Dear design office,

We build stator lines for electric car plants. For these lines we need a station that spreads the hairpin wire ends of a stator before they are twisted. We expect to order 20 a year, with the first for a plant whose layout is already fixed.

The core is 180 mm outside, 115 mm bore and 120 mm high. It has 48 slots, a locating notch in its rim, and three pairs of 4 by 2 mm copper wires in each slot. From the outside in, the pairs stand 60, 53 and 46 mm out of the core. They must move from radii 70.3, 66.3 and 62.3 to 81, 72.5 and 64.5 mm, within 0.5 mm, with the slot papers unharmed. Allow 100 N for each pair, and log the effort. Stators arrive wire ends up, at any angle, and leave wire ends down. We need one every 45 s. Rate the handling for 40 kg, as heavier stators will follow.

Our pallets are 415 by 400 mm. They ride on two belts at 366 mm centres, with their tops 800 mm above the floor. Covered conveyors butt up to both ends of the station. The bay is 2.3 m along the line, 2.8 m deep and 2.7 m high, and its floor takes 2.5 tonnes. Supply is 380 V three-phase, 6 kW connected, and air at 5 to 7 bar. The hall runs from 5 to 40 °C. An operator must be able to lift a stator off the pallet from the aisle without opening a door, with safety distances to ISO 13855.

Our limit is 900,000 yuan a station. You build special machines, so we expect no money to go into moulds or casting patterns. Two fitters assemble each station, and tooling for another stator must go on without drilling or matching.

Regards,
Line engineering

---

**What the wires ask for**

Each stator has 48 pairs in each of three rings, and one ring is flared at a time. At 100 N a pair, that is 4,800 N of radial pull shared over 48 places. The pairs must end alike within 0.5 mm, so one mechanism should move them all. Handling must carry 40 kg, or 392 N, through every grip and lift, also at 5 bar.

**Flaring from below, with one die**

A die could come down on the stator as it stands on the pallet. That saves a transfer, but the die and its drive would hang over the belts, and the stator would still have to be turned over to leave ends down. I turn it first and flare from below, where the die stands just above the table, with its motors in the base.

Three dies, one for each ring, would be faster. One die making three strokes needs about 5 s of the 45 s, so two more would only cost money.

From front to back stand the conveyor, the die 630 mm behind it, and the turnover 565 mm behind that. All lie on one line, so a gantry with two straight axes and a turning gripper reaches everything. A robot would bring six driven axes where three do the work.

**Forty-eight fingers on one cam**

A cam with 48 spiral grooves moves 48 fingers by 40 mm in a 30° turn. Without friction it needs 4,800 N × 0.040 m / 0.524 rad = 367 N m; with friction I estimate 500 N m. A 1.5 kW servo gives 9.55 N m × 30 (reducer) × 6 (132:22 teeth), about 1,400 N m after losses. The reducer hangs from a reaction torque sensor, which logs the effort.

At the inner ring the finger noses stand at radius 58, where a straight finger 8 mm wide would hit its neighbour. The noses taper to 6.8 mm, which leaves 0.8 mm between them. Each pocket is 5.4 by 4.5 mm, with room for the pair's enamel and tilt. Its inner wall is 1.6 mm thick. Even as a free cantilever, pressed at its rim by the tilted pair, it sees 100 N × 6 mm / 2.9 mm³, about 210 MPa, which is low for hardened tool steel. The hook is 34 mm high, so at the third pull the slider stays 2 mm under the outer pair's ends.

960 fingers a year do not pay for a mould. They are milled, so the pockets have 0.8 mm corners, then hardened, ground and polished. The cam is cut from 450 HB plate, which needs no hardening after its grooves are milled.

**Sparing the slot papers**

Bent over the bare core, the wires would press on its edge and the papers. A second ring of 48 fingers therefore closes under the core, half a slot pitch from the wires. Their tongues are 2.8 mm wide at the tip and pass between the rows with about 0.5 mm beside each bare wire. Their shoulders close behind the papers, and the outer pairs bend over a 1 mm rounding. A slotted ring drives them from a self-locking electric cylinder.

**Raising the die**

The die rises to 43, 50 and 57 mm, one height for each ring. A braked 1.5 kW servo drives a screw of 10 mm lead directly: 2π × 9.55 / 0.010 × 0.9 = 5,400 N. The moving part of the die is estimated at 180 kg, or 1,770 N. Four 40 mm rods guide it. At 82 mm, steel posts stop the crosshead 2 mm short of the guide bushes, so it cannot push them out.

**Gripping, turning and carrying**

At the turnover two devices hold the stator at once, so the gripper takes the bore and the turnover takes the outside. Three rubber-padded fingers press with 3 kN in all at 6 bar. At a friction of 0.6 they hold 1,800 N, or 1,500 N at 5 bar. The turnover's vee jaws hold 2 × 1,400 / cos 30° × 0.6 = 1,940 N, or 1,600 N at 5 bar.

The hoist's 750 W servo and 10 mm lead give 1,350 N. Payload, hoist, arm and gripper weigh 930 N, with the last three estimated at 55 kg; the servo lifts less, as the hoist's base stays on the saddle. The traverse must run at 500 mm/s. Its 20 mm screw is 1,613 mm long between bearings and whirls at about 1,250 rpm. A lead of 10 would need 3,000 rpm; a lead of 30 needs 1,000.

The beam stands on the right only, which keeps the front open. With all 930 N taken at the gripper's axis, 435 mm away, the moment is 405 N m. Over the 395 mm from the front post to the pallet, the 120 × 8 mm box twists enough to lower the gripper by 0.08 mm. The front post, 533 mm high, bends and adds 405 × 0.533 / 878,000 × 435 = 0.11 mm. A third rail on the beam's side steadies the hoist.

Stators arrive at any angle. A camera under the arm finds the slots, the gripper turns up to 180° each way, and a key with a lead-in catches the notch.

**Conveyor and open front**

The belts run on acetal strips. Each strip is clamped only in the middle, and its ends slide 2.25 mm each way in slots. Over the hall's whole range of 35 K they need 660 × 35 × 0.000087 = 2.0 mm.

The aisle side is open below 1,318 mm, behind a light curtain. Each side of the bay has an upper and a low curtain, and only an upper one is muted as a pallet passes.

**Making twenty a year for the price**

- **Base:** welded 100 × 8 mm tube. A poured bed half a metre deep under the same table would weigh about 2 tonnes alone, too much with the rest on this floor. Table pads and lift bearers are milled in one set-up after welding, so the screw stands square to the table.
- **Guard:** sawn aluminium bars with routed panes, with no welding or painting.
- **Two-position movements:** pallet lift, stopper and turnover run on air instead of servos.
- **Linear axes:** traverse and hoist share carriages, end plates and bearing blocks.
- **Change parts:** flaring cam, finger guide, protector guide and locating ring each sit on two dowels, one in a round hole and one in a slot, so they need no matching. With two round holes, a new finger guide would have to match the lift plate's dowels.

**Cables, assembly and service**

Gantry cables hang in a loop for the hoist and a festoon for the traverse. Those of the die and the conveyor run under the table and up through the right pedestal. The cabinet sits high at the rear.

The fitters build the lift first, then table and die base. The motor deck is screwed down last, where the guide rods have centred it. Die, protector, turnover, gantry, conveyor, guard and cabinet follow. The gripper drops in as one unit on four screws. Three nipples in the die cover grease all the flaring fingers, and two doors on each side give access.

**Check against the brief**

- **Flared radii within 0.5 mm, papers unharmed:** reach is met, without reserve at the inner ring; accuracy, spring-back and papers are to be tested.
- **Effort logged:** met for a whole ring, with friction in it; not for each pair.
- **Any arrival angle:** to be tested. The camera looks from about 140 mm beside the stator's axis.
- **Ends up in, ends down out:** met.
- **45 s:** the moves add up to about 31 s at full speed, before ramps, checks and the next pallet's arrival; to be tested.
- **40 kg:** grips and drives meet it. Each gripper jaw carries 1,000 N about 140 mm below it, which the gripper's supplier must confirm.
- **Pallet and belts:** met, at 415 by 400, 366 and 800 mm.
- **Bay:** met, at 2,001 by 2,598 by 2,400 mm. A side door swings out to 1,146 mm from the station's middle, so the station must stand in the middle of the 2.3 m. The middle between the belts must lie 455 to 656 mm behind the bay's aisle edge, which the plant's layout must confirm.
- **2.5 tonnes:** estimated at 2.0; to be weighed.
- **380 V, 6 kW:** missed as connected load. Motors of 5.5 kW and 0.48 kW at 24 V make 5.98 kW of output, and losses come on top. At most 3 kW of motors move at once in the cycle. Either the plant lets us count that, which we must ask, or servos must shrink, the die lift's first.
- **Air at 5 to 7 bar:** met for the grips, as above. At 5 bar the pallet lift still pushes 1,560 N, and the turnover's 20 N m falls to 17 N m, which carries 40 kg up to 42 mm off its axis. The air set is rated for 10 bar.
- **5 to 40 °C:** met for the strips; cabinet heat is to be tested.
- **Access and ISO 13855:** access is met. The distance is not yet shown at the front, and missed at the conveyor's ends, where a hand can reach in. A 0.07 s stop asks for 140 mm, and the stator is 310 mm behind the curtain. The pallet's edge is nearer. A laden pallet of about 55 kg slips on the belts at 270 N and takes 0.23 × 55 / 270 = 0.047 s by itself. The curtain's response comes on top: of the traverse's 0.07 s, braking at least 95 kg with 1,350 N takes 0.5 × 95 / 1,350 = 0.035 s, which leaves at most 0.035 s for it. Together that is 0.082 s, or 164 mm, before the inverter and the run-down of the gearmotor, which has no brake. The front posts therefore stand far enough toward the aisle to put the curtain 200 mm before the pallet's edge; 100 mm would allow only 0.05 s. The price is that the operator reaches further, and that 195 mm are free between curtain and tracks, where someone slim could stand unseen by the beams. After a trip the station therefore starts again only on a reset at the operator panel, once the bay is seen to be empty. The panel is 1.9 m behind the curtain; if it does not overlook the whole bay, the reset must move to a front post. Both times are to be measured; if the pallet needs more than the 0.1 s that 200 mm allow, the gearmotor must get a brake.
- **No moulds or patterns:** met for these, open for extrusion dies. The tracks, module bases and module covers are extruded sections, which must be found in stock or redrawn to stock sections, or they need dies.
- **New tooling without matching:** met for cam, finger guide, protector guide and locating ring, and for the nest, which centres on its spigot.
- **Two fitters:** to be tested. Table, crosshead, die base and cam have threads for lifting eyes.
- **900,000 yuan:** not costed; parts and hours must be priced before release. The single die, air movements, shared axis parts and sawn guard serve it.

Three weak spots must be closed. The inner ring uses the last degree of the cam's travel, so there is no reserve inward; the cam needs longer grooves. The flared outer pairs leave through a 168 mm bore with about 1 mm a side. The 0.5 mm tolerance and 0.2 mm of play in the nest leave 0.3 mm, less the enamel, so nest and protector guide need wider bores. Between the tracks, an opening 322 mm wide and about 120 mm high lies between the curtains at each end, with a narrower one outside each track. The neighbouring conveyors' covers end 340 mm outside them, so a hand can reach in. Fixed covers round the station's own tracks, from the guard to both ends, must close them; the front doors will then open less far. Two things have to be worked out: the covers' section, which must meet the neighbouring covers and let the tallest stator pass, and their floor, which must go round the gearmotor, its cable and the muting sensors.

For the buyer: the model that follows does not show these covers yet. For them we need the section of your conveyors' covers and the height of the tallest stator to come. We will not release the station until the tracks are covered and the other two spots closed.

design.py (build123d, millimetres) builds the pieces and their assembly, and ends with product, the parts list, where each made piece names the folder of its shop programs. Part 1 of 6:

FILE: design.py
"""Hairpin stator flaring station: pallet conveyor, gantry with a turning gripper, rising cam die, turnover, guard."""

from collections import defaultdict, namedtuple
from contextlib import contextmanager
from functools import cache, wraps
from math import acos, atan2, cos, degrees, hypot, pi, radians, sin, tan

from build123d import *


X, Y, Z = Vector(1, 0, 0), Vector(0, 1, 0), Vector(0, 0, 1)
ORIGIN = [(0, 0, 0)]
SIDES = (-1, 1)
CUT = Mode.SUBTRACT


def polar(radius, angle):
    return radius * cos(radians(angle)), radius * sin(radians(angle))


def corners(dx, dy, x=0, y=0):
    """Four points, dx by dy apart, round x, y."""
    return [(x + i * dx / 2, y + j * dy / 2) for j in SIDES for i in SIDES]


def circle_of(count, diameter, start=0, x=0, y=0):
    return [(x + u, y + v) for u, v in (polar(diameter / 2, start + k * 360 / count) for k in range(count))]


def spread(count, first, last):
    return [first + k * (last - first) / (count - 1) for k in range(count)]


# ---------------------------------------------------------------- sizes

# Metric screws
PITCH = {3: 0.5, 4: 0.7, 5: 0.8, 6: 1, 8: 1.25, 10: 1.5, 12: 1.75, 20: 2.5}
CLEARANCE = {3: 3.4, 4: 4.5, 5: 5.5, 6: 6.6, 8: 9, 10: 11, 12: 13.5}
COUNTERBORE = {3: 6.5, 4: 8, 5: 10, 6: 11, 8: 14, 10: 18, 12: 20}
CAP_HEAD = {3: (5.5, 2.5), 4: (7, 3), 5: (8.5, 4), 6: (10, 5), 8: (13, 6), 10: (16, 8), 12: (18, 10)}  # diameter, key
BUTTON_HEAD = {4: (7.6, 2.5), 5: (9.5, 3), 6: (10.5, 4), 8: (14, 5)}
CLINCH_D, LEAD_IN = 8.7, 0.5
SLIP = 0.04  # comes off a spigot or shaft that slips into its seat
SPIGOT_PLAY, RING_PLAY = 0.16, 0.3  # come off spigots over 100 and over 300 across
PLAY = 0.1  # of a finger or pin in its groove
TIGHT, PIN_TIGHT, RING_TIGHT = 0.02, 0.01, 0.008  # interference: usual, of an m6 pin in a ground hole, of a bearing on a k5 journal
DOWEL_SLOT_L, DOWEL_SLOT_W = 9, 8.02  # for the second of two 8 mm dowels
EDGE_BREAK = 0.3  # on cut edges that a hand meets
NIP = 1  # a bearing pair stands this far out of its seat, so that the cap clamps its outer rings

# The stator that this tooling takes; other sizes need their own nest, fingers, rings and cams
STATOR_D, STATOR_BORE, WINDING_WAY = 180, 115, 168  # the flared wires pass through the last
STACK, SLOTS, PAYLOAD = 120, 48, 40  # core height, slot count and kilograms
LEG_L, LEG_STEP, WIRE_GRIP = 60, 7, 5  # the outer pair's length below the core, less for each pair inward; depth in the pocket
PULLS, PULL_FORCE = ((70.3, 81), (66.3, 72.5), (62.3, 64.5)), 100  # each pair's radius before and after; newtons a finger
SLOT_ANGLES = [k * 360 / SLOTS for k in range(SLOTS)]
RIB_ANGLE = 180 / SLOTS

# Servo faces: flange, pilot, pilot height, bolt circle, screw, shaft, shaft length
Servo = namedtuple("Servo", "flange pilot pilot_h circle screw shaft shaft_l")
SMALL, LARGE = Servo(80, 70, 3, 90, 6, 19, 35), Servo(130, 110, 5, 145, 8, 22, 55)

# Base and table
HALF_W = 660
TABLE_Z, TABLE_T, TABLE_FRONT, TABLE_BACK = 770, 25, 660, 2230
GAP_HALF, GAP_BACK = 243, 1390
TUBE, TUBE_WALL, SKIN, PAD_T = 100, 8, 3, 15
BASE_LOW, BASE_TOP = 115, TABLE_Z - TABLE_T - PAD_T
POST_X, POST_Y = (298, 607), (723, 2167)
POST_H = BASE_TOP - BASE_LOW
SKIN_H = POST_H + 12
SKIN_SCREW_Z, REAR_COVER_SPAN = (150, 465), 400
PADS = [(s * x, y) for s in SIDES for x in POST_X for y in spread(3, *POST_Y)]
FOOT_OFFSET, FOOT_PAD_T = 24, 20
TIE_X, TIE_Z, TIE_T = 540, 280, 4
SKIN_PAD_X, SKIN_PAD_Z, SKIN_PAD_W, SKIN_PAD_H = 364, 456, 30, 160
LIFTING_HOLES = [(s * x, y) for s in SIDES for x, y in ((585, 1050), (420, 1050), (420, 1830))]
SPARE_WAY, CABLE_WAY, ENTRY_WAY = (-562, 1627), (450, 2040), (555, 820)
ENTRY_SCREWS = corners(74, 88)

# Die: heights above the floor, places about its axis
DIE_Y = 985
COLUMNS, COLUMN_D, COLUMN_LOW, COLUMN_SEAT = corners(600, 340), 35, 800, 4
COLUMN_FOOT_SCREWS, FOOT_SPIGOT_D, FOOT_SPIGOT_H = corners(50, 50), 30, 3
RODS, ROD_D, BUSH_D, BUSH_L, BUSH_FLANGE = corners(380, 340), 40, 50, 60, 20
ROD_SEAT, BUSH_TIGHT, BUSH_PLAY = 4, 0.03, 0.08  # pressing a bush in leaves 0.05 of its play
DIE_BASE_Z, DIE_BASE_T = 752, 30
DIE_BASE_TOP = DIE_BASE_Z + DIE_BASE_T
DIE_BASE_W, FENCE_W, FENCE_H, FENCE_Y, FENCE_SCREWS = 664, 25, 32, 1005, [(0, y) for y in spread(3, -230, 230)]
FENCE_X = -(DIE_BASE_W + FENCE_W) / 2
DIE_EYES, CAM_EYES = corners(400, 160), circle_of(4, 460, 20)  # threads for lifting eyes
DECK_Z, DECK_T = 375, 30
BEARER_W, BEARER_H, BEARER_Y, BEARER_SCREW_X = 50, 30, 100, 180
DECK_SCREWS = corners(2 * BEARER_SCREW_X, 2 * BEARER_Y)
THRUST_SCREWS, THRUST_CAP_SCREWS, THRUST_H = circle_of(4, 112, 45), circle_of(4, 72, 45), 113
COUPLING_KEY_X, COUPLING_KEY_Z = 19, (6, 54)  # the coupling's two clamp screws, beside the axis and above the housing's foot
CROSSHEAD_Z, PLATE_T = 613, 25
STOP_POST_D, STOP_POST_H = 25, 32  # 2 more than the guide bushes stand out under the die base
LIFT_NUT_D, LIFT_NUT_SCREWS, LIFT_LEAD = 50, circle_of(4, 65, 45), 10  # DIN 69051 nut
LIFT_PLATE_Z = 855
LIFT_PLATE_TOP = LIFT_PLATE_Z + PLATE_T
SLEW_Z, SLEW_BORE, SLEW_SPLIT, SLEW_D, SLEW_H = 877, 220, 258, 295, 25
SLEW_INNER_SCREWS, SLEW_OUTER_SCREWS = circle_of(8, 238, RIB_ANGLE), circle_of(8, 279)
LOWER_RING_SCREWS = [polar(241, a) for a in (20, 160, 235, 305)]
CAM_Z, CAM_T, CAM_D, CAM_GROOVE = 900, 14, 506, 5
FLARE_PIN_R, FLARE_STROKE, FLARE_TURN, FLARE_PIN = 210, 40, 30, 6
FINGER_NOSE_R, FINGER_L, FINGER_W, FINGER_Z, GROOVE_H = 98, 120, 8, 920, 12
HOOK_L, POCKET, POCKET_AT, POCKET_DEPTH = 8, (5.4, 4.5, 0.8), 4.3, 6
HOOK_H = GROOVE_H + (len(PULLS) - 1) * LEG_STEP + WIRE_GRIP + 3  # at the inner pair the slider stays under the outer pair's ends
HEEL_L, HEEL_H = 14, FINGER_Z - CAM_Z - CAM_T - 0.5
GUIDE_Z, GUIDE_D, GUIDE_BORE, GUIDE_FLOOR_R = 898, 430, 208, 158
HUB_BORE, HUB_T, HUB_DOWELS = 172, 10, [polar(95, a) for a in (0, 165)]
DIE_COVER_T, DIE_COVER_SCREWS = 8, circle_of(6, 350, 30 + RIB_ANGLE)
GREASE_D, GREASE_W, GREASE_H = 324, 8, 2
NIPPLES = circle_of(3, GREASE_D, 45 + RIB_ANGLE)
MODULE, PINION_TEETH, WHEEL_TEETH, BACKLASH = 4, 22, 132, 0.2
PINION_Y = MODULE * (PINION_TEETH + WHEEL_TEETH) / 2
GEAR_Z, PINION_T, PINION_BORE, SEGMENT_TEETH = 882, 22, 32, 17
PINION_KEY_W, PINION_KEY_TOP = 10, 3.3  # DIN 6885
SEGMENT_ANGLE = 90 - FLARE_TURN / 2
SEGMENT_INNER, SEGMENT_R, SEGMENT_SCREWS, SEGMENT_DOWELS = 222, 237, (-16, 0, 16), (-8, 8)
CAM_DOWELS = [polar(SEGMENT_R, SEGMENT_ANGLE + a) for a in SEGMENT_DOWELS]
SENSOR_T, SENSOR_CIRCLE, CAM_REDUCER_L = 20, 130, 155

# Fixed plate and protector
FIXED_Z, FIXED_T, FIXED_W, FIXED_L = 1034, 36, 660, 480
PROTECTOR_Z, PROTECTOR_D, PROTECTOR_BORE = 1042, 410, WINDING_WAY
PROTECTOR_SCREWS, PROTECTOR_DOWELS = circle_of(6, 380), [polar(192, a) for a in (30, 165)]
SHIELD_Z, SHIELD_W, SHIELD_T, SHIELD_TIP_R, SHIELD_GROOVE_R = 1046, 9.2, 6, 60, 171
SHIELD_BACK_R, TONGUE_W, SHIELD_EDGE = 73, (2.8, 4.6), 1  # shoulders behind the slot papers; tongue at tip and root; rounding
SHIELD_PIN_R, SHIELD_STROKE, SHIELD_TURN, SHIELD_PIN = 135, 24, 20, 4
SHIELD_CAM_Z, SHIELD_CAM_T, SHIELD_CAM_D = SHIELD_Z + SHIELD_T, 8, 360
LEVER_R, LEVER_ANGLE, LINK_L = 275, 90 - SHIELD_TURN / 2, 60
LEVER_PIN, CAM_PULL_HOLES = polar(LEVER_R, LEVER_ANGLE), circle_of(4, 216, 45)
PUSHER_X, PUSHER_SCREWS, PUSHER_DROP = -125, (20, 135), 14
KEY_SCREW_Y, LOCATING_KEY_T, SEAT_SWITCH = 104, 4, (120, 205)
KEY_NOSE_Y, KEY_LEAD, KEY_LEAD_ANGLE = STATOR_D / 2 - 2 - KEY_SCREW_Y, 1.5, 30
KEY_NOSE = [(-4.98, KEY_NOSE_Y + 3), (-2, KEY_NOSE_Y), (2, KEY_NOSE_Y), (4.98, KEY_NOSE_Y + 3)]

# Gantry
GANTRY_X, GANTRY_POST_Y = 435, (750, 1260)
BEAM, BEAM_Z, BEAM_FRONT, BEAM_L = 120, 1408, 73, 1700
FLANGE_T, FLANGE_L = 15, 170
GANTRY_FOOT_SCREWS, GANTRY_CAP_SCREWS = corners(124, 140), corners(80, 140)
BED_T, LUG_Y, LUG_W, LUG_L, LUG_H = 20, (275, 1150), 30, 40, 45
SIDE_RAIL_Z, SIDE_BAR_W, SIDE_STOP_Y = 1376, 32, 11

# Linear modules: x across, y along from the idle end, z up from the base
TRAVERSE_L, HOIST_L, TRAVERSE_LEAD, HOIST_LEAD = 1720, 810, 30, 10  # the long screw stays under its whirling speed
MODULE_HALF, MODULE_FLOOR, MODULE_WALL_H, END_T = 85, 10, 54, 15
SCREW_Z, COVER_Z, COVER_HALF, COVER_SCREW_X, WING_Z = 45, 74, 67, 32, 95
RAIL_X, RAIL_START, RAIL_SHORT, BLOCK_H, BLOCK_Y, BLOCK_SCREW_X = 46, 20, 120, 28, 47, 16  # size 20 low rail
RAIL_W, RAIL_PITCH, RAIL_SHOULDER = 20, 60, 3  # the standard size 20 rail, and the milled edge that it is set against
RAIL_SCREWS = {length: range(first, length - RAIL_SHORT, RAIL_PITCH) for length, first in ((TRAVERSE_L, 20), (HOIST_L, 15))}
BED_SCREW_X, BED_SCREWS = 26, {TRAVERSE_L: spread(5, 100, 1560), HOIST_L: (251, 450, 670)}
END_SCREWS = corners(162, 38, 0, 27)
WING_SCREWS = [(s * 77, y) for s in SIDES for y in (-50, 0, 50)]
CARRIAGE_L, NUT_D, NUT_SEAT, NUT_SCREWS = 146, 36, 56, circle_of(4, 47, 45)  # DIN 69051 nut
NUT_BORE_L = NUT_SEAT + 3  # runs out past the round corners of the pocket behind the lug
SUPPORT_BACK, SUPPORT_T, SUPPORT_SCREW_X, PAIR_W = 75, 23, 52, 18
SHOULDER_BACK = SUPPORT_BACK + PAIR_W - NIP
RETAINER_SCREWS, BUFFER_AT = circle_of(4, 41, 45), (40, 55)
LIMIT_X, LIMIT_LEAD_Z = 72.5, 20
LIMITS = {length: [(LIMIT_X, 60), (-LIMIT_X, length - 143)] for length in (TRAVERSE_L, HOIST_L)}
HOMES = {TRAVERSE_L: (-MODULE_HALF, 195, 40), HOIST_L: (MODULE_HALF, 171, 40)}
GUARD_PLATE_SCREWS = (20, 34)
TRAVERSE_Y, TRAVERSE_Z = BEAM_FRONT - SKIN, BEAM_Z + BEAM / 2 + BED_T
HOIST_X, HOIST_Z, ARM_CARRIAGE_Z = 295, 1125, 1700

# Saddle and arm
ALU_T, BRACKET_T, ARM_HALF = 20, 15, 115
BRACKET_Y = ARM_HALF - BRACKET_T / 2
SADDLE_X, SADDLE_Z = HOIST_X + ALU_T, TRAVERSE_Z + WING_Z
UPRIGHT_Z, UPRIGHT_TOP = 1547, 1915
SADDLE_EDGE_SCREWS, CHEEK_SCREW_Z = (-75, 0, 75), (60, 190)
SADDLE_BRACKET_SCREWS = (70, 160), (50, 170, 285)  # along its foot, up its back
ARM_X, ARM_Z, ARM_L, ARM_H = HOIST_X - WING_Z - ALU_T, 1608, 340, 270
ARM_BRACKET_SCREWS = (40, 170, 300), (50, 140, 230)
GRIPPER_PLATE_Z, GRIPPER_PLATE_SCREWS = ARM_Z + ALU_T, corners(150, 150)
CAMERA_AT, CAMERA_SCREWS = (140, -60), [(-40, 0), (25, 0)]
HAND_VALVE_AT, HAND_VALVE_SCREWS = (120, 0), [(0, -22), (0, 22)]
SENSOR_ARM_X, SENSOR_ARM_SCREWS = -100, [(-10, 0), (-35, 0)]
HANGER_T, TRAY_T, HANGER_SCREWS, TRAY_SCREWS, TRAY_Y = 8, 4, (65, 92), [(40, 92), (110, 92)], 280
RISER_Y, RISER_WAY, FESTOON_Y, FESTOON_Z, HOIST_LOOP_Z = 136, (84, 30, 10), 175, 1420, 1330
BOW_R, BOW_HALF, BOW_BACK, BOW_SCREWS = 65, 44, 12, [(-25, 30), (25, 30)]  # the festoon's end clamps

# Gripper
TURN_REDUCER_L, TURN_ADAPTOR_L, TURN_REDUCER_SCREWS = 87, 30, circle_of(4, 70, 45)
LANTERN_Z, LANTERN_D, LANTERN_SCREWS = 1490, 110, [polar(49, a) for a in (-12, 12, 168, 192)]
SPINDLE_Z, SPINDLE_L, SPINDLE_BEARING_Z, SPINDLE_PAIR_W, SPINDLE_SCREW_Z = 1478, 160, 1500, 28, 1616
SPINDLE_CAP_SCREWS, HOSE_ARM_Z = circle_of(4, 73, 45), 1534
CHUCK_D, CHUCK_H, CHUCK_SCREWS = 126, 88, circle_of(3, 90, 30)
JAW_ANGLES, JAW_STROKE, JAW_Z, JAW_SEAT_R, JAW_SCREWS = (90, 210, 330), 10, 1380, 26, (30, 50)
GRIP_R, GRIP_W, GRIP_L, JAW_LIP = 54, 48, 204, 20
GRIP_AT = JAW_LIP + 4 + LEG_L + STACK / 2  # the core's middle under the jaws: their lips stay clear of legs that point up
PAD_L, PAD_W, PAD_AT, PAD_FLOOR, RUBBER_T = 134, 12, 130, 23, 6
NOSE_Z, NOSE_H, NOSE_RECESS, NOSE_RECESS_D = 1155, 18, 11, 25

# Turnover
TURNOVER_Y, TURNOVER_Z, TURNOVER_X = 1550, 950, -260
TURNOVER_FOOT_SCREWS, TURNOVER_POST_SCREWS = corners(50, 170, 45), (-50, 0, 50)
ROTARY_H, ROTARY_SCREWS, CLAMP_SCREWS = 75, corners(130, 70), corners(24, 50)
CLAMP_H, CLAMP_OPEN, CLAMP_STROKE, CLAMP_ARM_SCREWS = 60, 115, 15, (10, 50)
CLAMP_SHUT, VEE_SLOPE, VEE_HALF, VEE_T, VEE_THROAT = 13, 30, 60, 40, -5
TRUNNION_T, TRUNNION_L, BEARING_POST_TOP = 18, 45, 42
BEARING_POST_X = -TURNOVER_X - ROTARY_H + TRUNNION_L
VEE_APEX = -TURNOVER_X - ROTARY_H, round((STATOR_D / 2 + RUBBER_T) / cos(radians(VEE_SLOPE))) + CLAMP_SHUT - CLAMP_OPEN

# Conveyor
CONVEYOR_Y, TRACK_Y, TRACK_W, TRACK_Z, TRACK_H, TRACK_HALF = 355, 183, 44, 720, 71, 832
TRACK_SLOT_Z, STRIP_T, STRIP_SLOTS = 48, 6, (-660, 660)
STRIP_SLOT_W, STRIP_RECESS_W, STRIP_FLOOR, STRIP_FLOAT = 6, 10, 2, 2  # the last is each slot's travel either way
PULLEY_X, PULLEY_Z, PULLEY_D, PULLEY_W, SHAFT_D = 935, 750, 94, 40, 20
PULLEY_CROWN, PULLEY_LAND = 0.3, 12
BELT_W, BELT_T, SHOE, SHOE_R = 25, 3, (-80, -29), 20  # return shoe, from the pulley's axis
HEAD_END, HEAD_LOW, CHEEK_T, TAKE_UP = 63, -59, 10, 8
HEAD_TRACK_SCREWS = [(x, TRACK_Z + TRACK_SLOT_Z - PULLEY_Z) for x in spread(5, -235, -115)]
HEAD_BLOCK_SCREWS = [(-84, -42), (51, -47)]
FLANGE_BEARING_TILT, FLANGE_BEARING_SCREWS = -20, 72
TORQUE_PIN, TORQUE_ARM_SCREWS = (-110, -12), [(-55, -22), (-55, 12)]
GEARMOTOR_Y, SHAFT_FRONT, SHAFT_L = 128, 40, 526
KEY_Y, KEY_L, KEY_W, KEY_SEAT, KEY_TOP = (90, CONVEYOR_Y - TRACK_Y, CONVEYOR_Y + TRACK_Y), 28, 6, 3.5, 2.8  # DIN 6885
STAND_X, STAND_Y, STAND_LOW, STAND_RAIL_Z = 604, 245, 60, (88, TIE_Z)
CRADLE_Z, CRADLE_T, CRADLE_H, CRADLE_R = 722, 5, 62, 6
LIFT_CRADLE_W, STOP_CRADLE_W, STOP_CRADLE_X, STOPPER_X, LEAVING_X = 398, 146, 273, 252, 332
APRON_X, APRON_W, APRON_H, APRON_L, APRON_SCREWS = 258, 154, 25, 150, (-45, 45)
ARRIVAL_AT = 186, 60  # under the stopped pallet's end
PALLET_RODS, PALLET_BUSH_SCREWS, CYLINDER_SCREWS = corners(332, 210), [(0, -16), (0, 16)], corners(60, 60)
PLATFORM_Z, PLATFORM_T, PLATFORM_FLOOR, PALLET_STROKE, STOPPER_STROKE = 750, 30, 12, 50, 25
PALLET_Z = PULLEY_Z + PULLEY_D / 2 + BELT_T
PALLET_L, PALLET_W, PALLET_FRAME_T, PALLET_T, PALLET_PLAY = 415, 400, 20, 12, 1
NEST_D, NEST_BORE, NEST_SEAT, NEST_H, PRONG_W = 215, STATOR_D + 0.4, 34, 98, 52
PALLET_DOWELS, PALLET_PINS, NEST_SCREWS = [(-190, 145), (190, -145)], [(-145, 0), (145, 0)], circle_of(4, 231)
PALLET_EYES = [(-148, -180), (148, 180)]

# Guard: 40 x 40 bars with 8 mm slots, 30 x 30 with 6 mm slots in the doors
BAR, DOOR_BAR, PANE_T, GASKET_FLOOR = 40, 30, 5, 2
TEE = {BAR: (8.2, 4.3, 20, 12.3), DOOR_BAR: (6.2, 2.5, 14, 9)}  # mouth, lip, width, depth
GUARD_X, GUARD_H = HALF_W - BAR / 2, 2120
FRONT_Y, MIDDLE_Y, MULLION_Y, BACK_Y, REAR_Y = -80, 680, 1680, 2010, 2210  # the first keeps the front curtain 200 from the pallet
SILL_Z, CROSSBAR_Z, LEDGE_Z, TRANSOM_Z, ROOF_Z = TABLE_Z + BAR / 2, 1338, 1430, 1910, GUARD_H - BAR / 2
ROOF_BAR_X, REAR_MULLION_X, SILL_SCREWS = 228, 320, (900, 1460)
DOOR_GAP, DOOR_SWING = 4, 175
DOOR_W, DOOR_H = (MULLION_Y - MIDDLE_Y - BAR - 3 * DOOR_GAP) / 2, TRANSOM_Z - SILL_Z - BAR - 2 * DOOR_GAP
HINGE_Z, HINGE_OUT, HANDLE_SPAN = (180, DOOR_H - 180), 8, 120
KEEPER_AT, CURTAIN_W, CURTAIN_D, CURTAIN_SLOT = 41, 15, 24, 4
CARRIER_T, CARRIER_LOW, CARRIER_TOP, CARRIER_SCREWS, CARRIER_FOOT = 8, 76, 1316, (820, 1240), 330
CURTAINS = {  # width, depth, out from the carrier's middle, lower end, length, screws from the ends
    "Front curtain": (CURTAIN_D, CURTAIN_W, (CURTAIN_D - BAR) / 2, CARRIER_LOW, CARRIER_TOP - CARRIER_LOW, 40),
    "Light curtain": (CURTAIN_W, CURTAIN_D, (BAR - CURTAIN_W) / 2, 836, 480, 12),
    "Low curtain": (CURTAIN_W, CURTAIN_D, (BAR - CURTAIN_W) / 2, CARRIER_LOW, 640, 12),
}
MUTING_X, MUTING_Y, MUTING_SPAN, MUTING_T = HALF_W - CURTAIN_W / 2, 218, 130, 6
MUTING_SCREWS, MUTING_FIXINGS = [(-16, 0), (16, 0)], [(STAND_X + s * BAR / 2, MUTING_Y + 30) for s in SIDES]
LAMP_X, LAMP_TOP, LAMP_PLATE_T, LAMP_SCREWS, LAMP_TIER = GUARD_X, 2400, 8, circle_of(3, 44, 90), 54
PANEL_Y, PANEL_Z, PANEL_SCREWS = 1830, 1220, corners(216, 350)

# Air set and cabinet
AIR_Y, AIR_HALF, AIR_LOW, AIR_H, AIR_T, AIR_R, AIR_LEG = 1980, 274, 193, 401, 6, 10, 44
AIR_FOOT_SCREWS = [(s * (AIR_HALF - AIR_LEG / 2), y) for s in SIDES for y in (35, 65)]
AIR_SET_AT, AIR_SET_SCREWS = (-175, 338), [(0, 0), (0, 36)]
VALVES_AT, VALVES_SCREWS, AIR_WAY = (140, 318), [(-80, 0), (80, 0)], 25
AIR_PLUG_AT, AIR_PLUG_D = (420, 2350), 20
PROP_X, PROP_Y, PROP, PROP_WALL, PROP_PLATE_T, PROP_SCREWS = 543, 2090, 50, 4, 10, corners(70, 70)
CABINET_Y, CABINET_Z, CABINET_D, CABINET_H, CABINET_LIP = BACK_Y + BAR / 2, LEDGE_Z + BAR / 2, 463, 650, 35
CABINET_WALL_SCREWS, COVER_SCREWS = (-500, 500), corners(540, CABINET_H - 44)
TAPPED_T, COVER_T, CHASSIS_BOSS_L, CHASSIS_SCREWS = 4, 2, 20, corners(1120, 480)
CABINET_MID, CHASSIS_Y = CABINET_Z + CABINET_H / 2, CABINET_Y + SKIN + CHASSIS_BOSS_L + TAPPED_T
WAY, LOOP_X, FLOOR_WAY, LAMP_WAY, GLAND_AT = (80, 70, 10), 280, (CABLE_WAY[0], 2080), (LAMP_X, 2090), (-540, 2390)
WALL_BOW_Z = CABINET_MID - 29 - BOW_R
CHASSIS_EARTH, TABLE_EARTH, PLUG_D = (-50, 1540), (360, 2120), 72
SHELL_EARTH, COVER_EARTH, GUARD_EARTH_X, STAND_EARTH_Z = (-150, 2150), (0, -250), 380, 360
FAN_AT, FAN_SCREWS, ISOLATOR_AT, DEVICE_SCREWS = (360, 470), corners(132, 132), (360, 250), [(-26, -26), (26, 26)]
UPPER_ROW, LOWER_ROW = 1935, 1630
SWITCHGEAR = {  # width, height, depth, row, places along it
    "Large servo drive": (70, 170, 175, UPPER_ROW, (500, 415)), "Small servo drive": (50, 170, 170, UPPER_ROW, (340, 275, 210)),
    "Cylinder driver": (35, 150, 110, UPPER_ROW, (145,)), "Inverter": (70, 145, 130, UPPER_ROW, (65,)),
    "Vision controller": (90, 170, 140, UPPER_ROW, (-45,)), "Controller": (240, 100, 90, UPPER_ROW, (-250,)),
    "Safety relay": (135, 100, 115, UPPER_ROW, (-450,)), "Breaker": (108, 90, 75, LOWER_ROW, (-480,)),
    "Contactor": (45, 85, 95, LOWER_ROW, (-380, -320)), "Power supply": (65, 125, 120, LOWER_ROW, (-235,)),
    "Terminal strip": (240, 60, 50, LOWER_ROW, (-50,)), "Fuse module": (40, 100, 115, LOWER_ROW, (95,)),
    "Large branch breaker": (45, 90, 75, LOWER_ROW, (510, 460)), "Small branch breaker": (45, 90, 75, LOWER_ROW, (410, 360, 310, 260)),
}
BOARD_X, BOARD_W, BOARD_H, BOARD_T, BOARD_SCREWS, BOARD_RISE = 170, 100, 70, 1.6, corners(90, 60), 10
BOARD_TERMINALS = [(x, -27) for x in spread(5, -30, 30)]


# ---------------------------------------------------------------- features

Bore = namedtuple("Bore", "kind d at along depth through sunk tag pitch", defaults=(False, 0, "", 0))
PIECES, MAKERS, features = {}, {}, {"holes": [], "profile": []}


def piece(**entry):
    """Lists a piece under its function's name, and keeps its holes and turned profile with the solid."""
    def register(function):
        @cache
        @wraps(function)
        def maker(*sizes):
            features.update(holes=[], profile=[])
            part = function(*sizes)
            part.holes, part.profile = features["holes"], features["profile"]
            return part
        if entry:
            folder = function.__name__.removeprefix("make_")
            name = folder.replace("_", " ").capitalize()
            PIECES[name], MAKERS[name] = entry if "bought" in entry else {"folder": folder, **entry}, maker
        return maker
    return register


def made(material, finish):
    return piece(material=material, finish=finish)


def bought(name, finish, grams, **more):
    return piece(bought=name, finish=finish, grams=grams, **more)


def level(points, z):
    return [(x, y, z) for x, y in points]


def shifted(points, dx, dy):
    return [(x + dx, y + dy) for x, y in points]


def block(x0, x1, y0, y1, z0, z1, mode=Mode.ADD):
    with Locations(((x0 + x1) / 2, (y0 + y1) / 2, (z0 + z1) / 2)):
        Box(abs(x1 - x0), abs(y1 - y0), abs(z1 - z0), mode=mode)


def rounds(d, points, along, length, mode=Mode.ADD):
    with Locations(*[Plane(point, z_dir=along) for point in points]):
        Cylinder(d / 2, length, align=(Align.CENTER, Align.CENTER, Align.MIN), mode=mode)


def note(kind, d, points, along, depth, **more):
    features["holes"] += [Bore(kind, d, tuple(point), tuple(along), depth, **more) for point in points]


def drilled(d, points, along, depth, through=True):
    rounds(d, points, along, depth, CUT)
    note("drill", d, points, along, depth, through=through)


def screw_holes(size, points, along, depth, sunk=0, tag=""):
    """Clearance holes, entered from the head's side; sunk is the counterbore's depth."""
    rounds(CLEARANCE[size], points, along, depth, CUT)
    if sunk:
        rounds(COUNTERBORE[size], points, along, sunk, CUT)
    note("screw", size, points, along, depth, through=True, sunk=sunk, tag=tag)


def tapped(size, points, along, depth, through=False, pitch=0):
    """Threads at their major diameter; a blind one is drilled three pitches deeper."""
    pitch = pitch or PITCH[size]
    rounds(size, points, along, depth, CUT)
    if not through:
        rounds(round(size - pitch + 0.01, 1), points, along, depth + 3 * pitch, CUT)
    note("tap", size, points, along, depth, through=through, pitch=pitch)


def seat(d, points, along, depth, through=False):
    """A reamed or bored H7 hole with its lead-in."""
    rounds(d, points, along, depth, CUT)
    with Locations(*[Plane(point, z_dir=along) for point in points]):
        Cone(d / 2 + LEAD_IN, d / 2 - LEAD_IN, 2 * LEAD_IN, align=(Align.CENTER, Align.CENTER, Align.MIN), mode=CUT)
    note("seat", d, points, along, depth, through=through)


def dowel_seats(dowels, along, depth):
    """A reamed hole locates the piece on the first dowel; a slot that points at it clocks the piece on the second, whatever their distance."""
    first, second = map(Vector, dowels)
    seat(8, dowels[:1], along, depth, through=True)
    with BuildSketch(Plane(second, first - second, along)) as sketch:
        SlotOverall(DOWEL_SLOT_L, DOWEL_SLOT_W)
    extrude(sketch.sketch, depth, dir=along, mode=CUT)


def male_thread(size, at, along, length, pitch=0):
    note("male", size, [at], along, length, pitch=pitch or PITCH[size])


def outline(*points, plane=Plane.XY):
    """A sketch through corners (x, y) or (x, y, radius)."""
    area = sum(a[0] * b[1] - a[1] * b[0] for a, b in zip(points, points[1:] + points[:1]))
    with BuildSketch(plane) as sketch:
        Polygon(*[point[:2] for point in points[::1 if area > 0 else -1]], align=None)
        for x, y, radius in (point for point in points if len(point) == 3):
            fillet(sketch.vertices().sort_by_distance((x, y, 0))[0], radius)
    return sketch.sketch


def panel(w, h, radius=0, x=0, y=0, z=0):
    with BuildSketch(Plane.XY.offset(z)) as sketch:
        with Locations((x, y)):
            RectangleRounded(w, h, radius) if radius else Rectangle(w, h)
    return sketch.sketch


def annulus(outer, inner, z=0):
    with BuildSketch(Plane.XY.offset(z)) as sketch:
        Circle(outer / 2)
        Circle(inner / 2, mode=CUT)
    return sketch.sketch


def half_section(*points):
    """The sketch of a round piece, through corners (diameter, z) or (diameter, z, chamfer)."""
    plain, profile = [Vector(point[0] / 2, point[1]) for point in points], []
    for k, (point, here) in enumerate(zip(points, plain)):
        neighbours = plain[k - 1], plain[(k + 1) % len(plain)]
        profile += [here + (other - here).normalized() * point[2] for other in neighbours] if len(point) == 3 else [here]
    features["profile"] = [(point.X, point.Y) for point in profile]
    return outline(*features["profile"], plane=Plane.XZ)


def sleeve(outer, inner, length, edge=LEAD_IN):
    """The half section of a chamfered ring or, with no bore, a rod."""
    inside = [(inner, length, edge), (inner, 0, edge)] if inner else [(0, length), (0, 0)]
    return half_section((outer, 0, edge), (outer, length, edge), *inside)


def box_section(size, wall):
    with BuildSketch() as sketch:
        RectangleRounded(size, size, 1.5 * wall)
        RectangleRounded(size - 2 * wall, size - 2 * wall, 0.5 * wall, mode=CUT)
    return sketch.sketch


def tee_slot(size):
    """A T-slot that opens at y = 0 and runs down into the bar."""
    mouth, lip, width, depth = TEE[size]
    slope = width / 4
    half = [(mouth / 2, 1), (mouth / 2, -lip), (width / 2, -lip), (width / 2, slope - depth), (width / 2 - slope, -depth)]
    return outline(*half, *[(-x, y) for x, y in half[::-1]])


@cache
def bar_section(size, cells=1):
    """A slotted aluminium bar, one or two cells wide, with a core hole to tap in each."""
    centres, slot = [(k - (cells - 1) / 2) * size for k in range(cells)], tee_slot(size)
    with BuildSketch() as sketch:
        RectangleRounded(cells * size, size, size / 10)
        with Locations(*[Location((x, s * size / 2), 90 - 90 * s) for x in centres for s in SIDES],
                       *[Location((s * cells * size / 2, 0), -90 * s) for s in SIDES]):
            add(slot, mode=CUT)
        with Locations(*[(x, 0) for x in centres]):
            Circle(3.4 if size == BAR else 2.5, mode=CUT)
        if cells == 2:
            Circle(5.15, mode=CUT)
            with Locations((0, -13), (0, 13)):
                Rectangle(13, 8, mode=CUT)
    return sketch.sketch


def bent_section(thickness, radius, *path):
    """A strip along the middle line path, with square bends of that inner radius."""
    points = [Vector(point) for point in path]
    normals = [Z.cross((b - a).normalized()) for a, b in zip(points, points[1:])]
    sides = []
    for s in SIDES:
        side = [tuple(points[0] + normals[0] * s * thickness / 2)[:2]]
        for point, before, after in zip(points[1:], normals, normals[1:]):
            inside = before.cross(after).Z * s > 0
            side.append((*tuple(point + (before + after) * s * thickness / 2)[:2], radius if inside else radius + thickness))
        sides += (side + [tuple(points[-1] + normals[-1] * s * thickness / 2)[:2]])[::s]
    features["profile"] = list(path)
    return outline(*sides)


def spiral(pin_r, stroke, turn, share, beside=0):
    """A point on a cam slot of even rise, or that far beside its middle line."""
    r = pin_r + share * stroke
    return Vector(polar(r, -share * turn)) + Vector(polar(beside, degrees(atan2(stroke, r * radians(turn))) - share * turn))


SLOT_SHARES = spread(5, -0.01, 1.01)


def cam_slots(pin_r, stroke, turn, pin, first=0, z=0):
    """One spiral slot for each finger, from the angle first; turning the cam by turn moves every pin from pin_r by stroke."""
    half = (pin + PLAY) / 2
    with BuildSketch() as one:
        with BuildLine():
            flanks = [[spiral(pin_r, stroke, turn, share, s * half) for share in SLOT_SHARES] for s in SIDES]
            for flank in flanks:
                ThreePointArc(*flank[:3])
                ThreePointArc(*flank[2:])
            for end, s in ((0, 1), (-1, -1)):
                inner, outer = flanks[0][end], flanks[1][end]
                ThreePointArc(inner, (inner + outer + Z.cross(outer - inner) * s) / 2, outer)
        make_face()
    with BuildSketch(Plane.XY.offset(z)) as sketch:
        with PolarLocations(0, SLOTS, first):
            add(one.sketch)
    return sketch.sketch


def gear_section(teeth, kept=0, inner=0):
    """Involute teeth at 20 degrees, one of them on +x; kept teeth on an inner radius give a segment."""
    pitch_r, step = MODULE * teeth / 2, 360 / teeth
    base, root, tip = pitch_r * cos(radians(20)), pitch_r - 1.25 * MODULE, pitch_r + MODULE

    def half(r):
        pressure = acos(min(base / r, 1))
        return degrees((pi * MODULE / 2 - BACKLASH) / (2 * pitch_r) + tan(radians(20)) - radians(20) - tan(pressure) + pressure)

    flank, count = spread(5, max(base, root), tip), kept or teeth
    fillet_at = [(root, 1), (root + 0.8, 0.25), (base, 0)] if root < base else [(root, 0)]
    middles = [(k - count // 2) * step for k in range(count)]
    with BuildSketch() as sketch:
        with BuildLine():
            for middle in middles:
                for s in SIDES:
                    Spline(*[polar(r, middle + s * half(r)) for r in flank])
                    foot = [polar(r, middle + s * (half(root) + degrees(out / r))) for r, out in fillet_at]
                    Line(polar(root, middle + s * step / 2), foot[0])
                    if root < base:
                        ThreePointArc(*foot)
                ThreePointArc(*[polar(tip, middle + s * half(tip)) for s in (-1, 0, 1)])
            if kept:
                ThreePointArc(*[polar(inner, s * kept * step / 2) for s in (-1, 0, 1)])
                for s in SIDES:
                    Line(polar(inner, s * kept * step / 2), polar(root, s * kept * step / 2))
        make_face()
    return sketch.sketch


STEEL, SHEET, C45, ALLOY = "mild steel S235", "steel DC01", "steel C45", "alloy steel 42CrMo4"
TOOL_STEEL, SHAFTING, HARD_PLATE, ACETAL = "tool steel O1", "hardened shaft steel", "wear steel 450 HB", "acetal (POM)"
ALU, PROFILE, RUBBER = "aluminium 6061-T6", "aluminium 6063-T6", "rubber NBR"
WHITE, GREY, BLACK = "#e3e7e1 paint", "#84898c paint", "#26272b paint"
BRIGHT, NICKEL, SATIN = "chrome", "nickel", "aluminium"
PALE, BLUISH, DARK = "#eef1ee anodised aluminium", "#98a1b0 anodised aluminium", "#26272b anodised aluminium"


# ---------------------------------------------------------------- standard parts

@piece()
def make_cap_screw(size, length):
    head, key = CAP_HEAD[size]
    with BuildPart() as part:
        rounds(size, ORIGIN, -Z, length)
        rounds(head, ORIGIN, Z, size)
        with BuildSketch(Plane.XY.offset(size)):
            RegularPolygon(key / 2, 6, major_radius=False)
        extrude(amount=-0.55 * size, mode=CUT)
    return part.part


@piece()
def make_button_screw(size, length):
    (head, key), high = BUTTON_HEAD[size], 0.55 * size
    with BuildPart() as part:
        revolve(half_section((0, -length), (size, -length), (size, 0), (head, 0), (head, 0.15 * high),
                             (0.9 * head, 0.4 * high), (0.4 * head, high), (0, high)), Axis.Z)
        with BuildSketch(Plane.XY.offset(high)):
            RegularPolygon(key / 2, 6, major_radius=False)
        extrude(amount=-0.6 * high, mode=CUT)
    return part.part


@piece(bought="ISO4026 M6x8")
def make_set_screw():
    with BuildPart() as part:
        revolve(half_section((0, -8), (6, -8, 0.6), (6, 0), (0, 0)), Axis.Z)
        with BuildSketch():
            RegularPolygon(1.5, 6, major_radius=False)
        extrude(amount=-3, mode=CUT)
    return part.part


def plain_ring(outer, inner, length, edge=0.3):
    with BuildPart() as part:
        revolve(sleeve(outer, inner, length, edge), Axis.Z)
    return part.part


def lock_nut(size, pitch, outer, length):
    with BuildPart() as part:
        rounds(outer, ORIGIN, Z, length)
        with PolarLocations(outer / 2, 4):
            Box(4, 4, 2 * length, mode=CUT)
        tapped(size, ORIGIN, Z, length, through=True, pitch=pitch)
    return part.part


def hexagon_nut(size, flats, high):
    with BuildPart() as part:
        with BuildSketch():
            RegularPolygon(flats / 2, 6, major_radius=False)
            Circle(size / 2, mode=CUT)
        extrude(amount=high)
    return part.part


@piece(bought="ISO4032 M20")
def make_foot_nut():
    return hexagon_nut(20, 30, 18)


@piece(bought="ISO4032 M12")
def make_stand_nut():
    return hexagon_nut(12, 18, 10.8)


@piece(bought="ISO4032 M6")
def make_earth_nut():
    return hexagon_nut(6, 10, 5.2)


@piece(bought="STUD M6x12")
def make_earth_stud():
    with BuildPart() as part:
        revolve(half_section((0, 0), (6, 0), (6, 12, 0.6), (0, 12)), Axis.Z)
    return part.part


@piece(bought="CLINCH M6")
def make_clinch_nut():
    with BuildPart() as part:
        revolve(half_section((6, -0.9), (CLINCH_D, -0.9), (CLINCH_D, 0), (11, 0), (11, 4), (6, 4)), Axis.Z)
    return part.part


@piece(bought="ISO2338 8x30")
def make_dowel():
    return plain_ring(8, 0, 30, 0.8)


@piece(bought="ISO2338 8x35")
def make_long_dowel():
    return plain_ring(8, 0, 35, 0.8)


def slot_nut(size):
    """Lies under the lips of an 8 mm slot that runs along x; z = 0 is the bar's face."""
    lip = TEE[BAR][1]
    half = [(3.9, -1), (3.9, -lip), (8, -lip), (8, -8), (4.5, -11.5)]
    with BuildPart() as part:
        extrude(outline(*half, *[(-y, z) for y, z in half[::-1]], plane=Plane.YZ), 10, both=True)
        tapped(size, [(0, 0, -1)], -Z, 10.5, through=True)
    return part.part


@bought("slot nut M8 for 8 mm slots", "zinc steel", 15)
def make_slot_nut():
    return slot_nut(8)


@bought("slot nut M6 for 8 mm slots", "zinc steel", 16)
def make_small_slot_nut():
    return slot_nut(6)


def servo_case(face, length):
    """The shaft points to +z from the flange at z = 0; the power and encoder sockets look to +y."""
    screws, relief = circle_of(4, face.circle, 45), face.flange - face.circle * cos(pi / 4) + 2.2 * face.screw
    cap = 0 if face is SMALL else 25
    with BuildPart() as part:
        extrude(panel(face.flange, face.flange, 5), cap - length)
        for x, y in corners(face.flange, face.flange):
            extrude(panel(relief, relief, face.screw, x, y, -10), -length, mode=CUT)
        rounds(0.7 * face.flange, ORIGIN, -Z, length)
        rounds(face.pilot - SLIP, ORIGIN, Z, face.pilot_h)
        rounds(face.shaft + 0.1, [(0, 0, face.pilot_h)], -Z, 85, CUT)
        rounds(face.flange / 2 + 1, [(0, 0, -15)], -Z, 50, CUT)
        rounds(18, [(s * 13, face.flange / 2, 45 - length) for s in SIDES], Y, 14)
        screw_holes(face.screw, level(screws, -10), Z, 10)
    return part.part


def servo_rotor(face):
    with BuildPart() as part:
        rounds(face.shaft, [(0, 0, face.shaft_l)], -Z, face.shaft_l + 78)
        chamfer(part.edges().sort_by(Axis.Z)[-1], LEAD_IN)
        rounds(face.flange / 2, [(0, 0, -15.1)], -Z, 49.8)
    return part.part


def clamp_hub(outer, length, bores):
    """A slit hub with its own clamping screws; bores is (diameter, depth) from z = 0 and, if two, from the far end."""
    with BuildPart() as part:
        revolve(sleeve(outer, 0, length, 1), Axis.Z)
        for (d, depth), z, s in zip(bores, (0, length), (1, -1)):
            seat(d, [(0, 0, z)], Z * s, depth)
            block(0, outer, -0.75, 0.75, z, z + s * (depth - 4), CUT)
    return part.part


def sun_shaft(outer, length, face, gap):
    with BuildPart() as part:
        add(clamp_hub(outer, length, [(face.shaft, face.shaft_l - gap)]))
        rounds(16, [(0, 0, length)], Z, 20)
    return part.part


SMALL_SERVO = "AC servo motor 750 W 400 V, 2.39 N m, 3000 rpm, absolute encoder"
BRAKED_SERVO = "AC servo motor 750 W 400 V, 2.39 N m, 3000 rpm, absolute encoder, 24 V brake"
CAM_SERVO = "AC servo motor 1.5 kW 400 V, 9.55 N m, 1500 rpm, absolute encoder"
LIFT_SERVO = "AC servo motor 1.5 kW 400 V, 9.55 N m, 1500 rpm, absolute encoder, 24 V brake"
SERVO_L = {"Servo motor": 110, "Hoist motor": 140, "Cam motor": 165, "Lift motor": 200}


@bought(SMALL_SERVO, BLACK, 2000)
def make_servo_motor():
    return servo_case(SMALL, SERVO_L["Servo motor"])


@bought(SMALL_SERVO, "steel", 700)
def make_servo_rotor():
    return servo_rotor(SMALL)


@bought(BRAKED_SERVO, BLACK, 2800)
def make_hoist_motor():
    return servo_case(SMALL, SERVO_L["Hoist motor"])


@bought(BRAKED_SERVO, "steel", 700)
def make_hoist_rotor():
    return servo_rotor(SMALL)


@bought(CAM_SERVO, BLACK, 6500)
def make_cam_motor():
    return servo_case(LARGE, SERVO_L["Cam motor"])


@bought(CAM_SERVO, "steel", 1800)
def make_cam_rotor():
    return servo_rotor(LARGE)


@bought(LIFT_SERVO, BLACK, 8500)
def make_lift_motor():
    return servo_case(LARGE, SERVO_L["Lift motor"])


@bought(LIFT_SERVO, "steel", 1800)
def make_lift_rotor():
    return servo_rotor(LARGE)


@bought("inductive proximity switch 24 V PNP, block type, side sensing, 4 mm range", "black plastic", 15)
def make_limit_switch():
    with BuildPart() as part:
        extrude(panel(8, 26, 1), 16)
        screw_holes(3, [(0, 0, 16)], -Z, 16)
    return part.part


@bought("photoelectric sensor 24 V PNP, flat type", "black plastic", 15)
def make_photo_sensor():
    with BuildPart() as part:
        extrude(panel(14, 26, 1), 8)
        rounds(5, [(0, -13, 4)], -Y, 1)
        screw_holes(3, [(0, 0, 8)], -Z, 8)
    return part.part


# ---------------------------------------------------------------- base

def base_tube(length):
    with BuildPart() as part:
        extrude(box_section(TUBE, TUBE_WALL), length)
        drilled(6, [(0, TUBE / 2, length / 2)], -Y, TUBE_WALL)  # vent
    return part.part


@made(STEEL, WHITE)
def make_inner_post():
    return base_tube(POST_H)


@made(STEEL, WHITE)
def make_outer_post():
    with BuildPart() as part:
        add(base_tube(POST_H))
        tapped(6, [(TUBE / 2, 0, z) for z in SKIN_SCREW_Z], -X, TUBE_WALL, through=True)
        for s in SIDES:
            tapped(6, [(GUARD_X - POST_X[1], s * TUBE / 2, CARRIER_FOOT - BASE_LOW)], Y * -s, TUBE_WALL, through=True)
    return part.part


@made(STEEL, WHITE)
def make_base_rail():
    return base_tube(POST_Y[1] - POST_Y[0] - TUBE)


@made(STEEL, WHITE)
def make_base_rung():
    return base_tube(POST_X[1] - POST_X[0] - TUBE)


@made(STEEL, WHITE)
def make_base_bridge():
    length = 2 * POST_X[0] - TUBE
    with BuildPart() as part:
        add(base_tube(length))
        tapped(6, [(0, TUBE / 2, (length + s * REAR_COVER_SPAN) / 2) for s in SIDES], -Y, TUBE_WALL, through=True)
    return part.part


@made(STEEL, WHITE)
def make_base_strut():
    return base_tube(POST_H - 2 * TUBE)


@made(STEEL, WHITE)
def make_bearer():
    """Milled and drilled after welding, in one set-up with the table pads, so that the lift's screw stands square to the table."""
    with BuildPart() as part:
        extrude(panel(2 * POST_X[0] - TUBE, BEARER_W), BEARER_H)
        screw_holes(10, [(s * BEARER_SCREW_X, 0, 0) for s in SIDES], Z, BEARER_H)
    return part.part


@made(STEEL, WHITE)
def make_table_pad():
    with BuildPart() as part:
        extrude(panel(TUBE - 8, TUBE - 8, 8), PAD_T)
        tapped(12, [(0, 0, PAD_T)], -Z, PAD_T, through=True)
    return part.part


@made(STEEL, WHITE)
def make_foot_pad():
    with BuildPart() as part:
        extrude(panel(TUBE, TUBE, 4), FOOT_PAD_T)
        tapped(20, [(FOOT_OFFSET, FOOT_OFFSET, FOOT_PAD_T)], -Z, FOOT_PAD_T, through=True)
    return part.part


END_SKIN_W, SIDE_SKIN_L = POST_X[1] - POST_X[0] + TUBE + 2 * SKIN, POST_Y[1] - POST_Y[0] + TUBE
SKIN_WAY = (1500, 420)  # cables leave the right pedestal here
SKIN_FRONT = POST_Y[0] - TUBE / 2
SKIN_WAY_AT = SKIN_WAY[0] - SKIN_FRONT, SKIN_WAY[1] - BASE_LOW
BEARER_WINDOW = BEARER_W + 20, BEARER_H + 20, 5
BEARER_WINDOWS = [(DIE_Y + s * BEARER_Y - SKIN_FRONT, DECK_Z - BEARER_H / 2 - BASE_LOW) for s in SIDES]


@made(STEEL, WHITE)
def make_end_skin():
    with BuildPart() as part:
        extrude(panel(END_SKIN_W, SKIN_H, 2, y=SKIN_H / 2), SKIN)
        drilled(CLINCH_D, [(TIE_X - sum(POST_X) / 2, TIE_Z - BASE_LOW, SKIN)], -Z, SKIN)
        drilled(CLEARANCE[8], [(GUARD_X - sum(POST_X) / 2, CARRIER_FOOT - BASE_LOW, SKIN)], -Z, SKIN)
    return part.part


@made(STEEL, WHITE)
def make_skin_pad():
    with BuildPart() as part:
        extrude(panel(SKIN_PAD_W, SKIN_PAD_H, 2, y=SKIN_PAD_H / 2), SKIN)
    return part.part


@made(STEEL, WHITE)
def make_inner_skin():
    length = SIDE_SKIN_L - TUBE - 8
    with BuildPart() as part:
        with BuildSketch():
            Rectangle(length, SKIN_H, align=Align.MIN)
            with Locations(*BEARER_WINDOWS):
                RectangleRounded(*BEARER_WINDOW, mode=CUT)
            with Locations(SKIN_WAY_AT):
                RectangleRounded(*WAY, mode=CUT)
        extrude(amount=SKIN)
    return part.part


@made(STEEL, WHITE)
def make_side_cover():
    with BuildPart() as part:
        extrude(panel(SIDE_SKIN_L - 4, SKIN_H, 4, y=SKIN_H / 2), SKIN)
        screw_holes(6, [(s * (SIDE_SKIN_L - TUBE) / 2, z, SKIN) for s in SIDES for z in SKIN_SCREW_Z], -Z, SKIN)
    return part.part


@made(STEEL, WHITE)
def make_rear_cover():
    """Shuts the way between the pedestals to the die lift and the cam's gears."""
    with BuildPart() as part:
        extrude(panel(2 * GAP_HALF, SKIN_H, 4, y=SKIN_H / 2), SKIN)
        screw_holes(6, level(corners(REAR_COVER_SPAN, POST_H - TUBE, 0, POST_H / 2), SKIN), -Z, SKIN)
    return part.part

@bought("levelling foot M20 x 110, base 108, 20 kN", WHITE, 1500)
def make_base_foot():
    with BuildPart() as part:
        revolve(half_section((0, 0), (108, 0), (108, 22, 3), (36, 22), (30, 30), (20, 30), (20, 135, 1), (0, 135)), Axis.Z)
        male_thread(20, (0, 0, 135), -Z, 100)
    return part.part


@made(STEEL, GREY)
def make_table():
    def pattern(points, places):
        return [(x + u, y + v, TABLE_T) for x, y in places for u, v in points]

    with BuildPart() as part:
        extrude(outline((-HALF_W, TABLE_FRONT, 2), (-GAP_HALF, TABLE_FRONT, 2), (-GAP_HALF, GAP_BACK, 30),
                        (GAP_HALF, GAP_BACK, 30), (GAP_HALF, TABLE_FRONT, 2), (HALF_W, TABLE_FRONT, 2),
                        (HALF_W, TABLE_BACK, 2), (-HALF_W, TABLE_BACK, 2)), TABLE_T)
        extrude(panel(62, 72, 13, *ENTRY_WAY), TABLE_T, mode=CUT)
        extrude(panel(90, 130, 15, *CABLE_WAY), TABLE_T, mode=CUT)
        rounds(56, level([SPARE_WAY], 0), Z, TABLE_T, CUT)
        tapped(20, level(LIFTING_HOLES, TABLE_T), -Z, TABLE_T, through=True)
        screw_holes(12, level(PADS, TABLE_T), -Z, TABLE_T, sunk=13)
        tapped(6, pattern(COLUMN_FOOT_SCREWS, shifted(COLUMNS, 0, DIE_Y)) + level([TABLE_EARTH], TABLE_T), -Z, 14)
        tapped(10, pattern(GANTRY_FOOT_SCREWS, [(GANTRY_X, y) for y in GANTRY_POST_Y])
               + pattern(TURNOVER_FOOT_SCREWS, [(TURNOVER_X, TURNOVER_Y)])
               + pattern([(-x, y) for x, y in TURNOVER_FOOT_SCREWS], [(BEARING_POST_X, TURNOVER_Y)]), -Z, TABLE_T, through=True)
        tapped(8, pattern(PROP_SCREWS, [(s * PROP_X, PROP_Y) for s in SIDES]) + pattern(AIR_FOOT_SCREWS, [(0, AIR_Y)])
               + pattern(FENCE_SCREWS, [(FENCE_X, FENCE_Y)]) + [(s * GUARD_X, y, TABLE_T) for s in SIDES for y in SILL_SCREWS],
               -Z, TABLE_T, through=True)
        tapped(4, pattern(ENTRY_SCREWS, [ENTRY_WAY]), -Z, 10)
    return part.part


@made(STEEL, WHITE)
def make_entry_frame():
    with BuildPart() as part:
        extrude(panel(86, 100, 4), SKIN)
        extrude(panel(60, 70, 12), SKIN, mode=CUT)
        screw_holes(4, level(ENTRY_SCREWS, SKIN), -Z, SKIN)
    return part.part


# ---------------------------------------------------------------- die lift

@made(STEEL, NICKEL)
def make_motor_deck():
    half = [(200, -210), (212, -198), (212, -145, 12), (GAP_HALF - 2, -145), (GAP_HALF - 2, 145)]
    with BuildPart() as part:
        extrude(outline(*half, *[(-x, *rest) for x, *rest in half[::-1]]), DECK_T)
        seat(LARGE.pilot, ORIGIN, Z, LARGE.pilot_h + 1)
        seat(70, [(0, 0, LARGE.pilot_h + 1)], Z, DECK_T - LARGE.pilot_h - 1, through=True)
        tapped(8, level(THRUST_SCREWS, DECK_T), -Z, 15)
        tapped(8, level(circle_of(4, LARGE.circle, 45), 0), Z, 18)
        tapped(10, level(DECK_SCREWS, 0), Z, DECK_T, through=True)
    return part.part


@made(C45, "blackened steel")
def make_thrust_housing():
    top = THRUST_H - NIP
    with BuildPart() as part:
        revolve(half_section((60, -5, LEAD_IN), (70 - SLIP, -5, LEAD_IN), (70 - SLIP, 0), (135, 0, 1), (135, 12, 1), (90, 12),
                             (90, top, 1), (52, top, LEAD_IN), (52, THRUST_H - 30), (45, THRUST_H - 30),
                             (45, THRUST_H - 38), (60, THRUST_H - 38)), Axis.Z)
        screw_holes(8, level(THRUST_SCREWS, 12), -Z, 12)
        tapped(6, level(THRUST_CAP_SCREWS, top), -Z, 13)
        drilled(12, [(COUPLING_KEY_X, 45, COUPLING_KEY_Z[1])], -Y, 8, through=False)  # spot face
        drilled(7, [(COUPLING_KEY_X, 66, z) for z in COUPLING_KEY_Z], -Y, 50)  # the key reaches the clamps on the motor's shaft and on the screw
    return part.part


@made(C45, "blackened steel")
def make_thrust_cap():
    with BuildPart() as part:
        revolve(sleeve(90, 45, 10), Axis.Z)
        screw_holes(6, level(THRUST_CAP_SCREWS, 10), -Z, 10)
    return part.part


LIFT_PAIR = "paired angular contact bearings 7205 DB, sealed, 25 x 52 x 30"
LIFT_SCREW = "ball screw 32 x 10 with wipered nut; ends machined and flange tapped M8 to order"


@bought(LIFT_PAIR, "steel", 170)
def make_lift_bearing_outer():
    return plain_ring(52, 36.1, 30)


@bought(LIFT_PAIR, "steel", 90)
def make_lift_bearing_inner():
    return plain_ring(36, 25, 30)


@bought("self-locking bearing nut M25 x 1.5", "blackened steel", 55)
def make_lift_lock_nut():
    return lock_nut(25, 1.5, 35, 12)


@bought(LIFT_SCREW, "steel", 1800)
def make_lift_screw():
    with BuildPart() as part:
        revolve(half_section((0, -80), (20, -80, LEAD_IN), (20, -46), (25, -46, 1), (25, 0), (32, 0), (32, 260, 1), (0, 260)), Axis.Z)
        male_thread(25, (0, 0, -46), Z, 18, 1.5)
    return part.part


@bought(LIFT_SCREW, "steel", 1100)
def make_lift_nut():
    with BuildPart() as part:
        revolve(half_section((32.1, -14), (80, -14, 1), (80, 0), (LIFT_NUT_D - SLIP, 0), (LIFT_NUT_D - SLIP, 76, 1), (32.1, 76)), Axis.Z)
        tapped(8, level(LIFT_NUT_SCREWS, -14), Z, 14, through=True)
    return part.part


@bought("clamp coupling 55 x 70, bores 22 and 20, 60 N m", SATIN, 380)
def make_lift_coupling():
    return clamp_hub(55, 70, [(LARGE.shaft, 30), (20, 32)])


@made(STEEL, NICKEL)
def make_crosshead():
    with BuildPart() as part:
        extrude(panel(440, 400, 30), PLATE_T)
        seat(LIFT_NUT_D, ORIGIN, Z, PLATE_T, through=True)
        screw_holes(8, level(LIFT_NUT_SCREWS, PLATE_T), -Z, PLATE_T)
        seat(ROD_D, level(RODS, PLATE_T), -Z, ROD_SEAT)
        screw_holes(12, level(RODS, 0), Z, PLATE_T - ROD_SEAT)
        tapped(8, level(DIE_EYES, PLATE_T), -Z, PLATE_T, through=True)
    return part.part


@made(C45, "blackened steel")
def make_stop_post():
    """Ends the die's rise against the die base; it takes a lifting eye's thread once the crosshead is in."""
    with BuildPart() as part:
        revolve(sleeve(STOP_POST_D, 0, STOP_POST_H, 1), Axis.Z)
        screw_holes(8, [(0, 0, STOP_POST_H)], -Z, STOP_POST_H, sunk=10)
    return part.part


def pillar(d, length, size):
    with BuildPart() as part:
        revolve(sleeve(d, 0, length, 1), Axis.Z)
        tapped(size, ORIGIN, Z, 2 * size + 2)
        tapped(size, [(0, 0, length)], -Z, 2 * size + 2)
    return part.part


@made(SHAFTING, BRIGHT)
def make_guide_rod():
    return pillar(ROD_D, LIFT_PLATE_Z - CROSSHEAD_Z - PLATE_T + 2 * ROD_SEAT, 12)


@bought("flanged self-lubricating guide bush 40 x 50 x 80 with wiper", "#d6d9c8 paint", 700, material="phosphor bronze")
def make_guide_bush():
    bore, outer = ROD_D + BUSH_PLAY, BUSH_D + BUSH_TIGHT
    with BuildPart() as part:
        revolve(half_section((bore, -BUSH_L, 1), (outer, -BUSH_L, 1), (outer, 0), (68, 0), (68, BUSH_FLANGE, 1), (bore, BUSH_FLANGE, 1)), Axis.Z)
    return part.part


@made(STEEL, NICKEL)
def make_die_base():
    with BuildPart() as part:
        extrude(panel(DIE_BASE_W, 404, 4, z=TABLE_Z - DIE_BASE_Z), DIE_BASE_TOP - TABLE_Z)
        extrude(panel(2 * GAP_HALF - 1, 404), DIE_BASE_T)
        rounds(110, ORIGIN, Z, DIE_BASE_T, CUT)
        tapped(8, level(DIE_EYES, DIE_BASE_T), -Z, DIE_BASE_T, through=True)
        seat(BUSH_D, level(RODS, DIE_BASE_T), -Z, DIE_BASE_T, through=True)
        seat(FOOT_SPIGOT_D, level(COLUMNS, DIE_BASE_T), -Z, FOOT_SPIGOT_H + 1)
        drilled(CLEARANCE[6], [(x + u, y + v, DIE_BASE_T) for x, y in COLUMNS for u, v in COLUMN_FOOT_SCREWS], -Z, DIE_BASE_TOP - TABLE_Z)
    return part.part
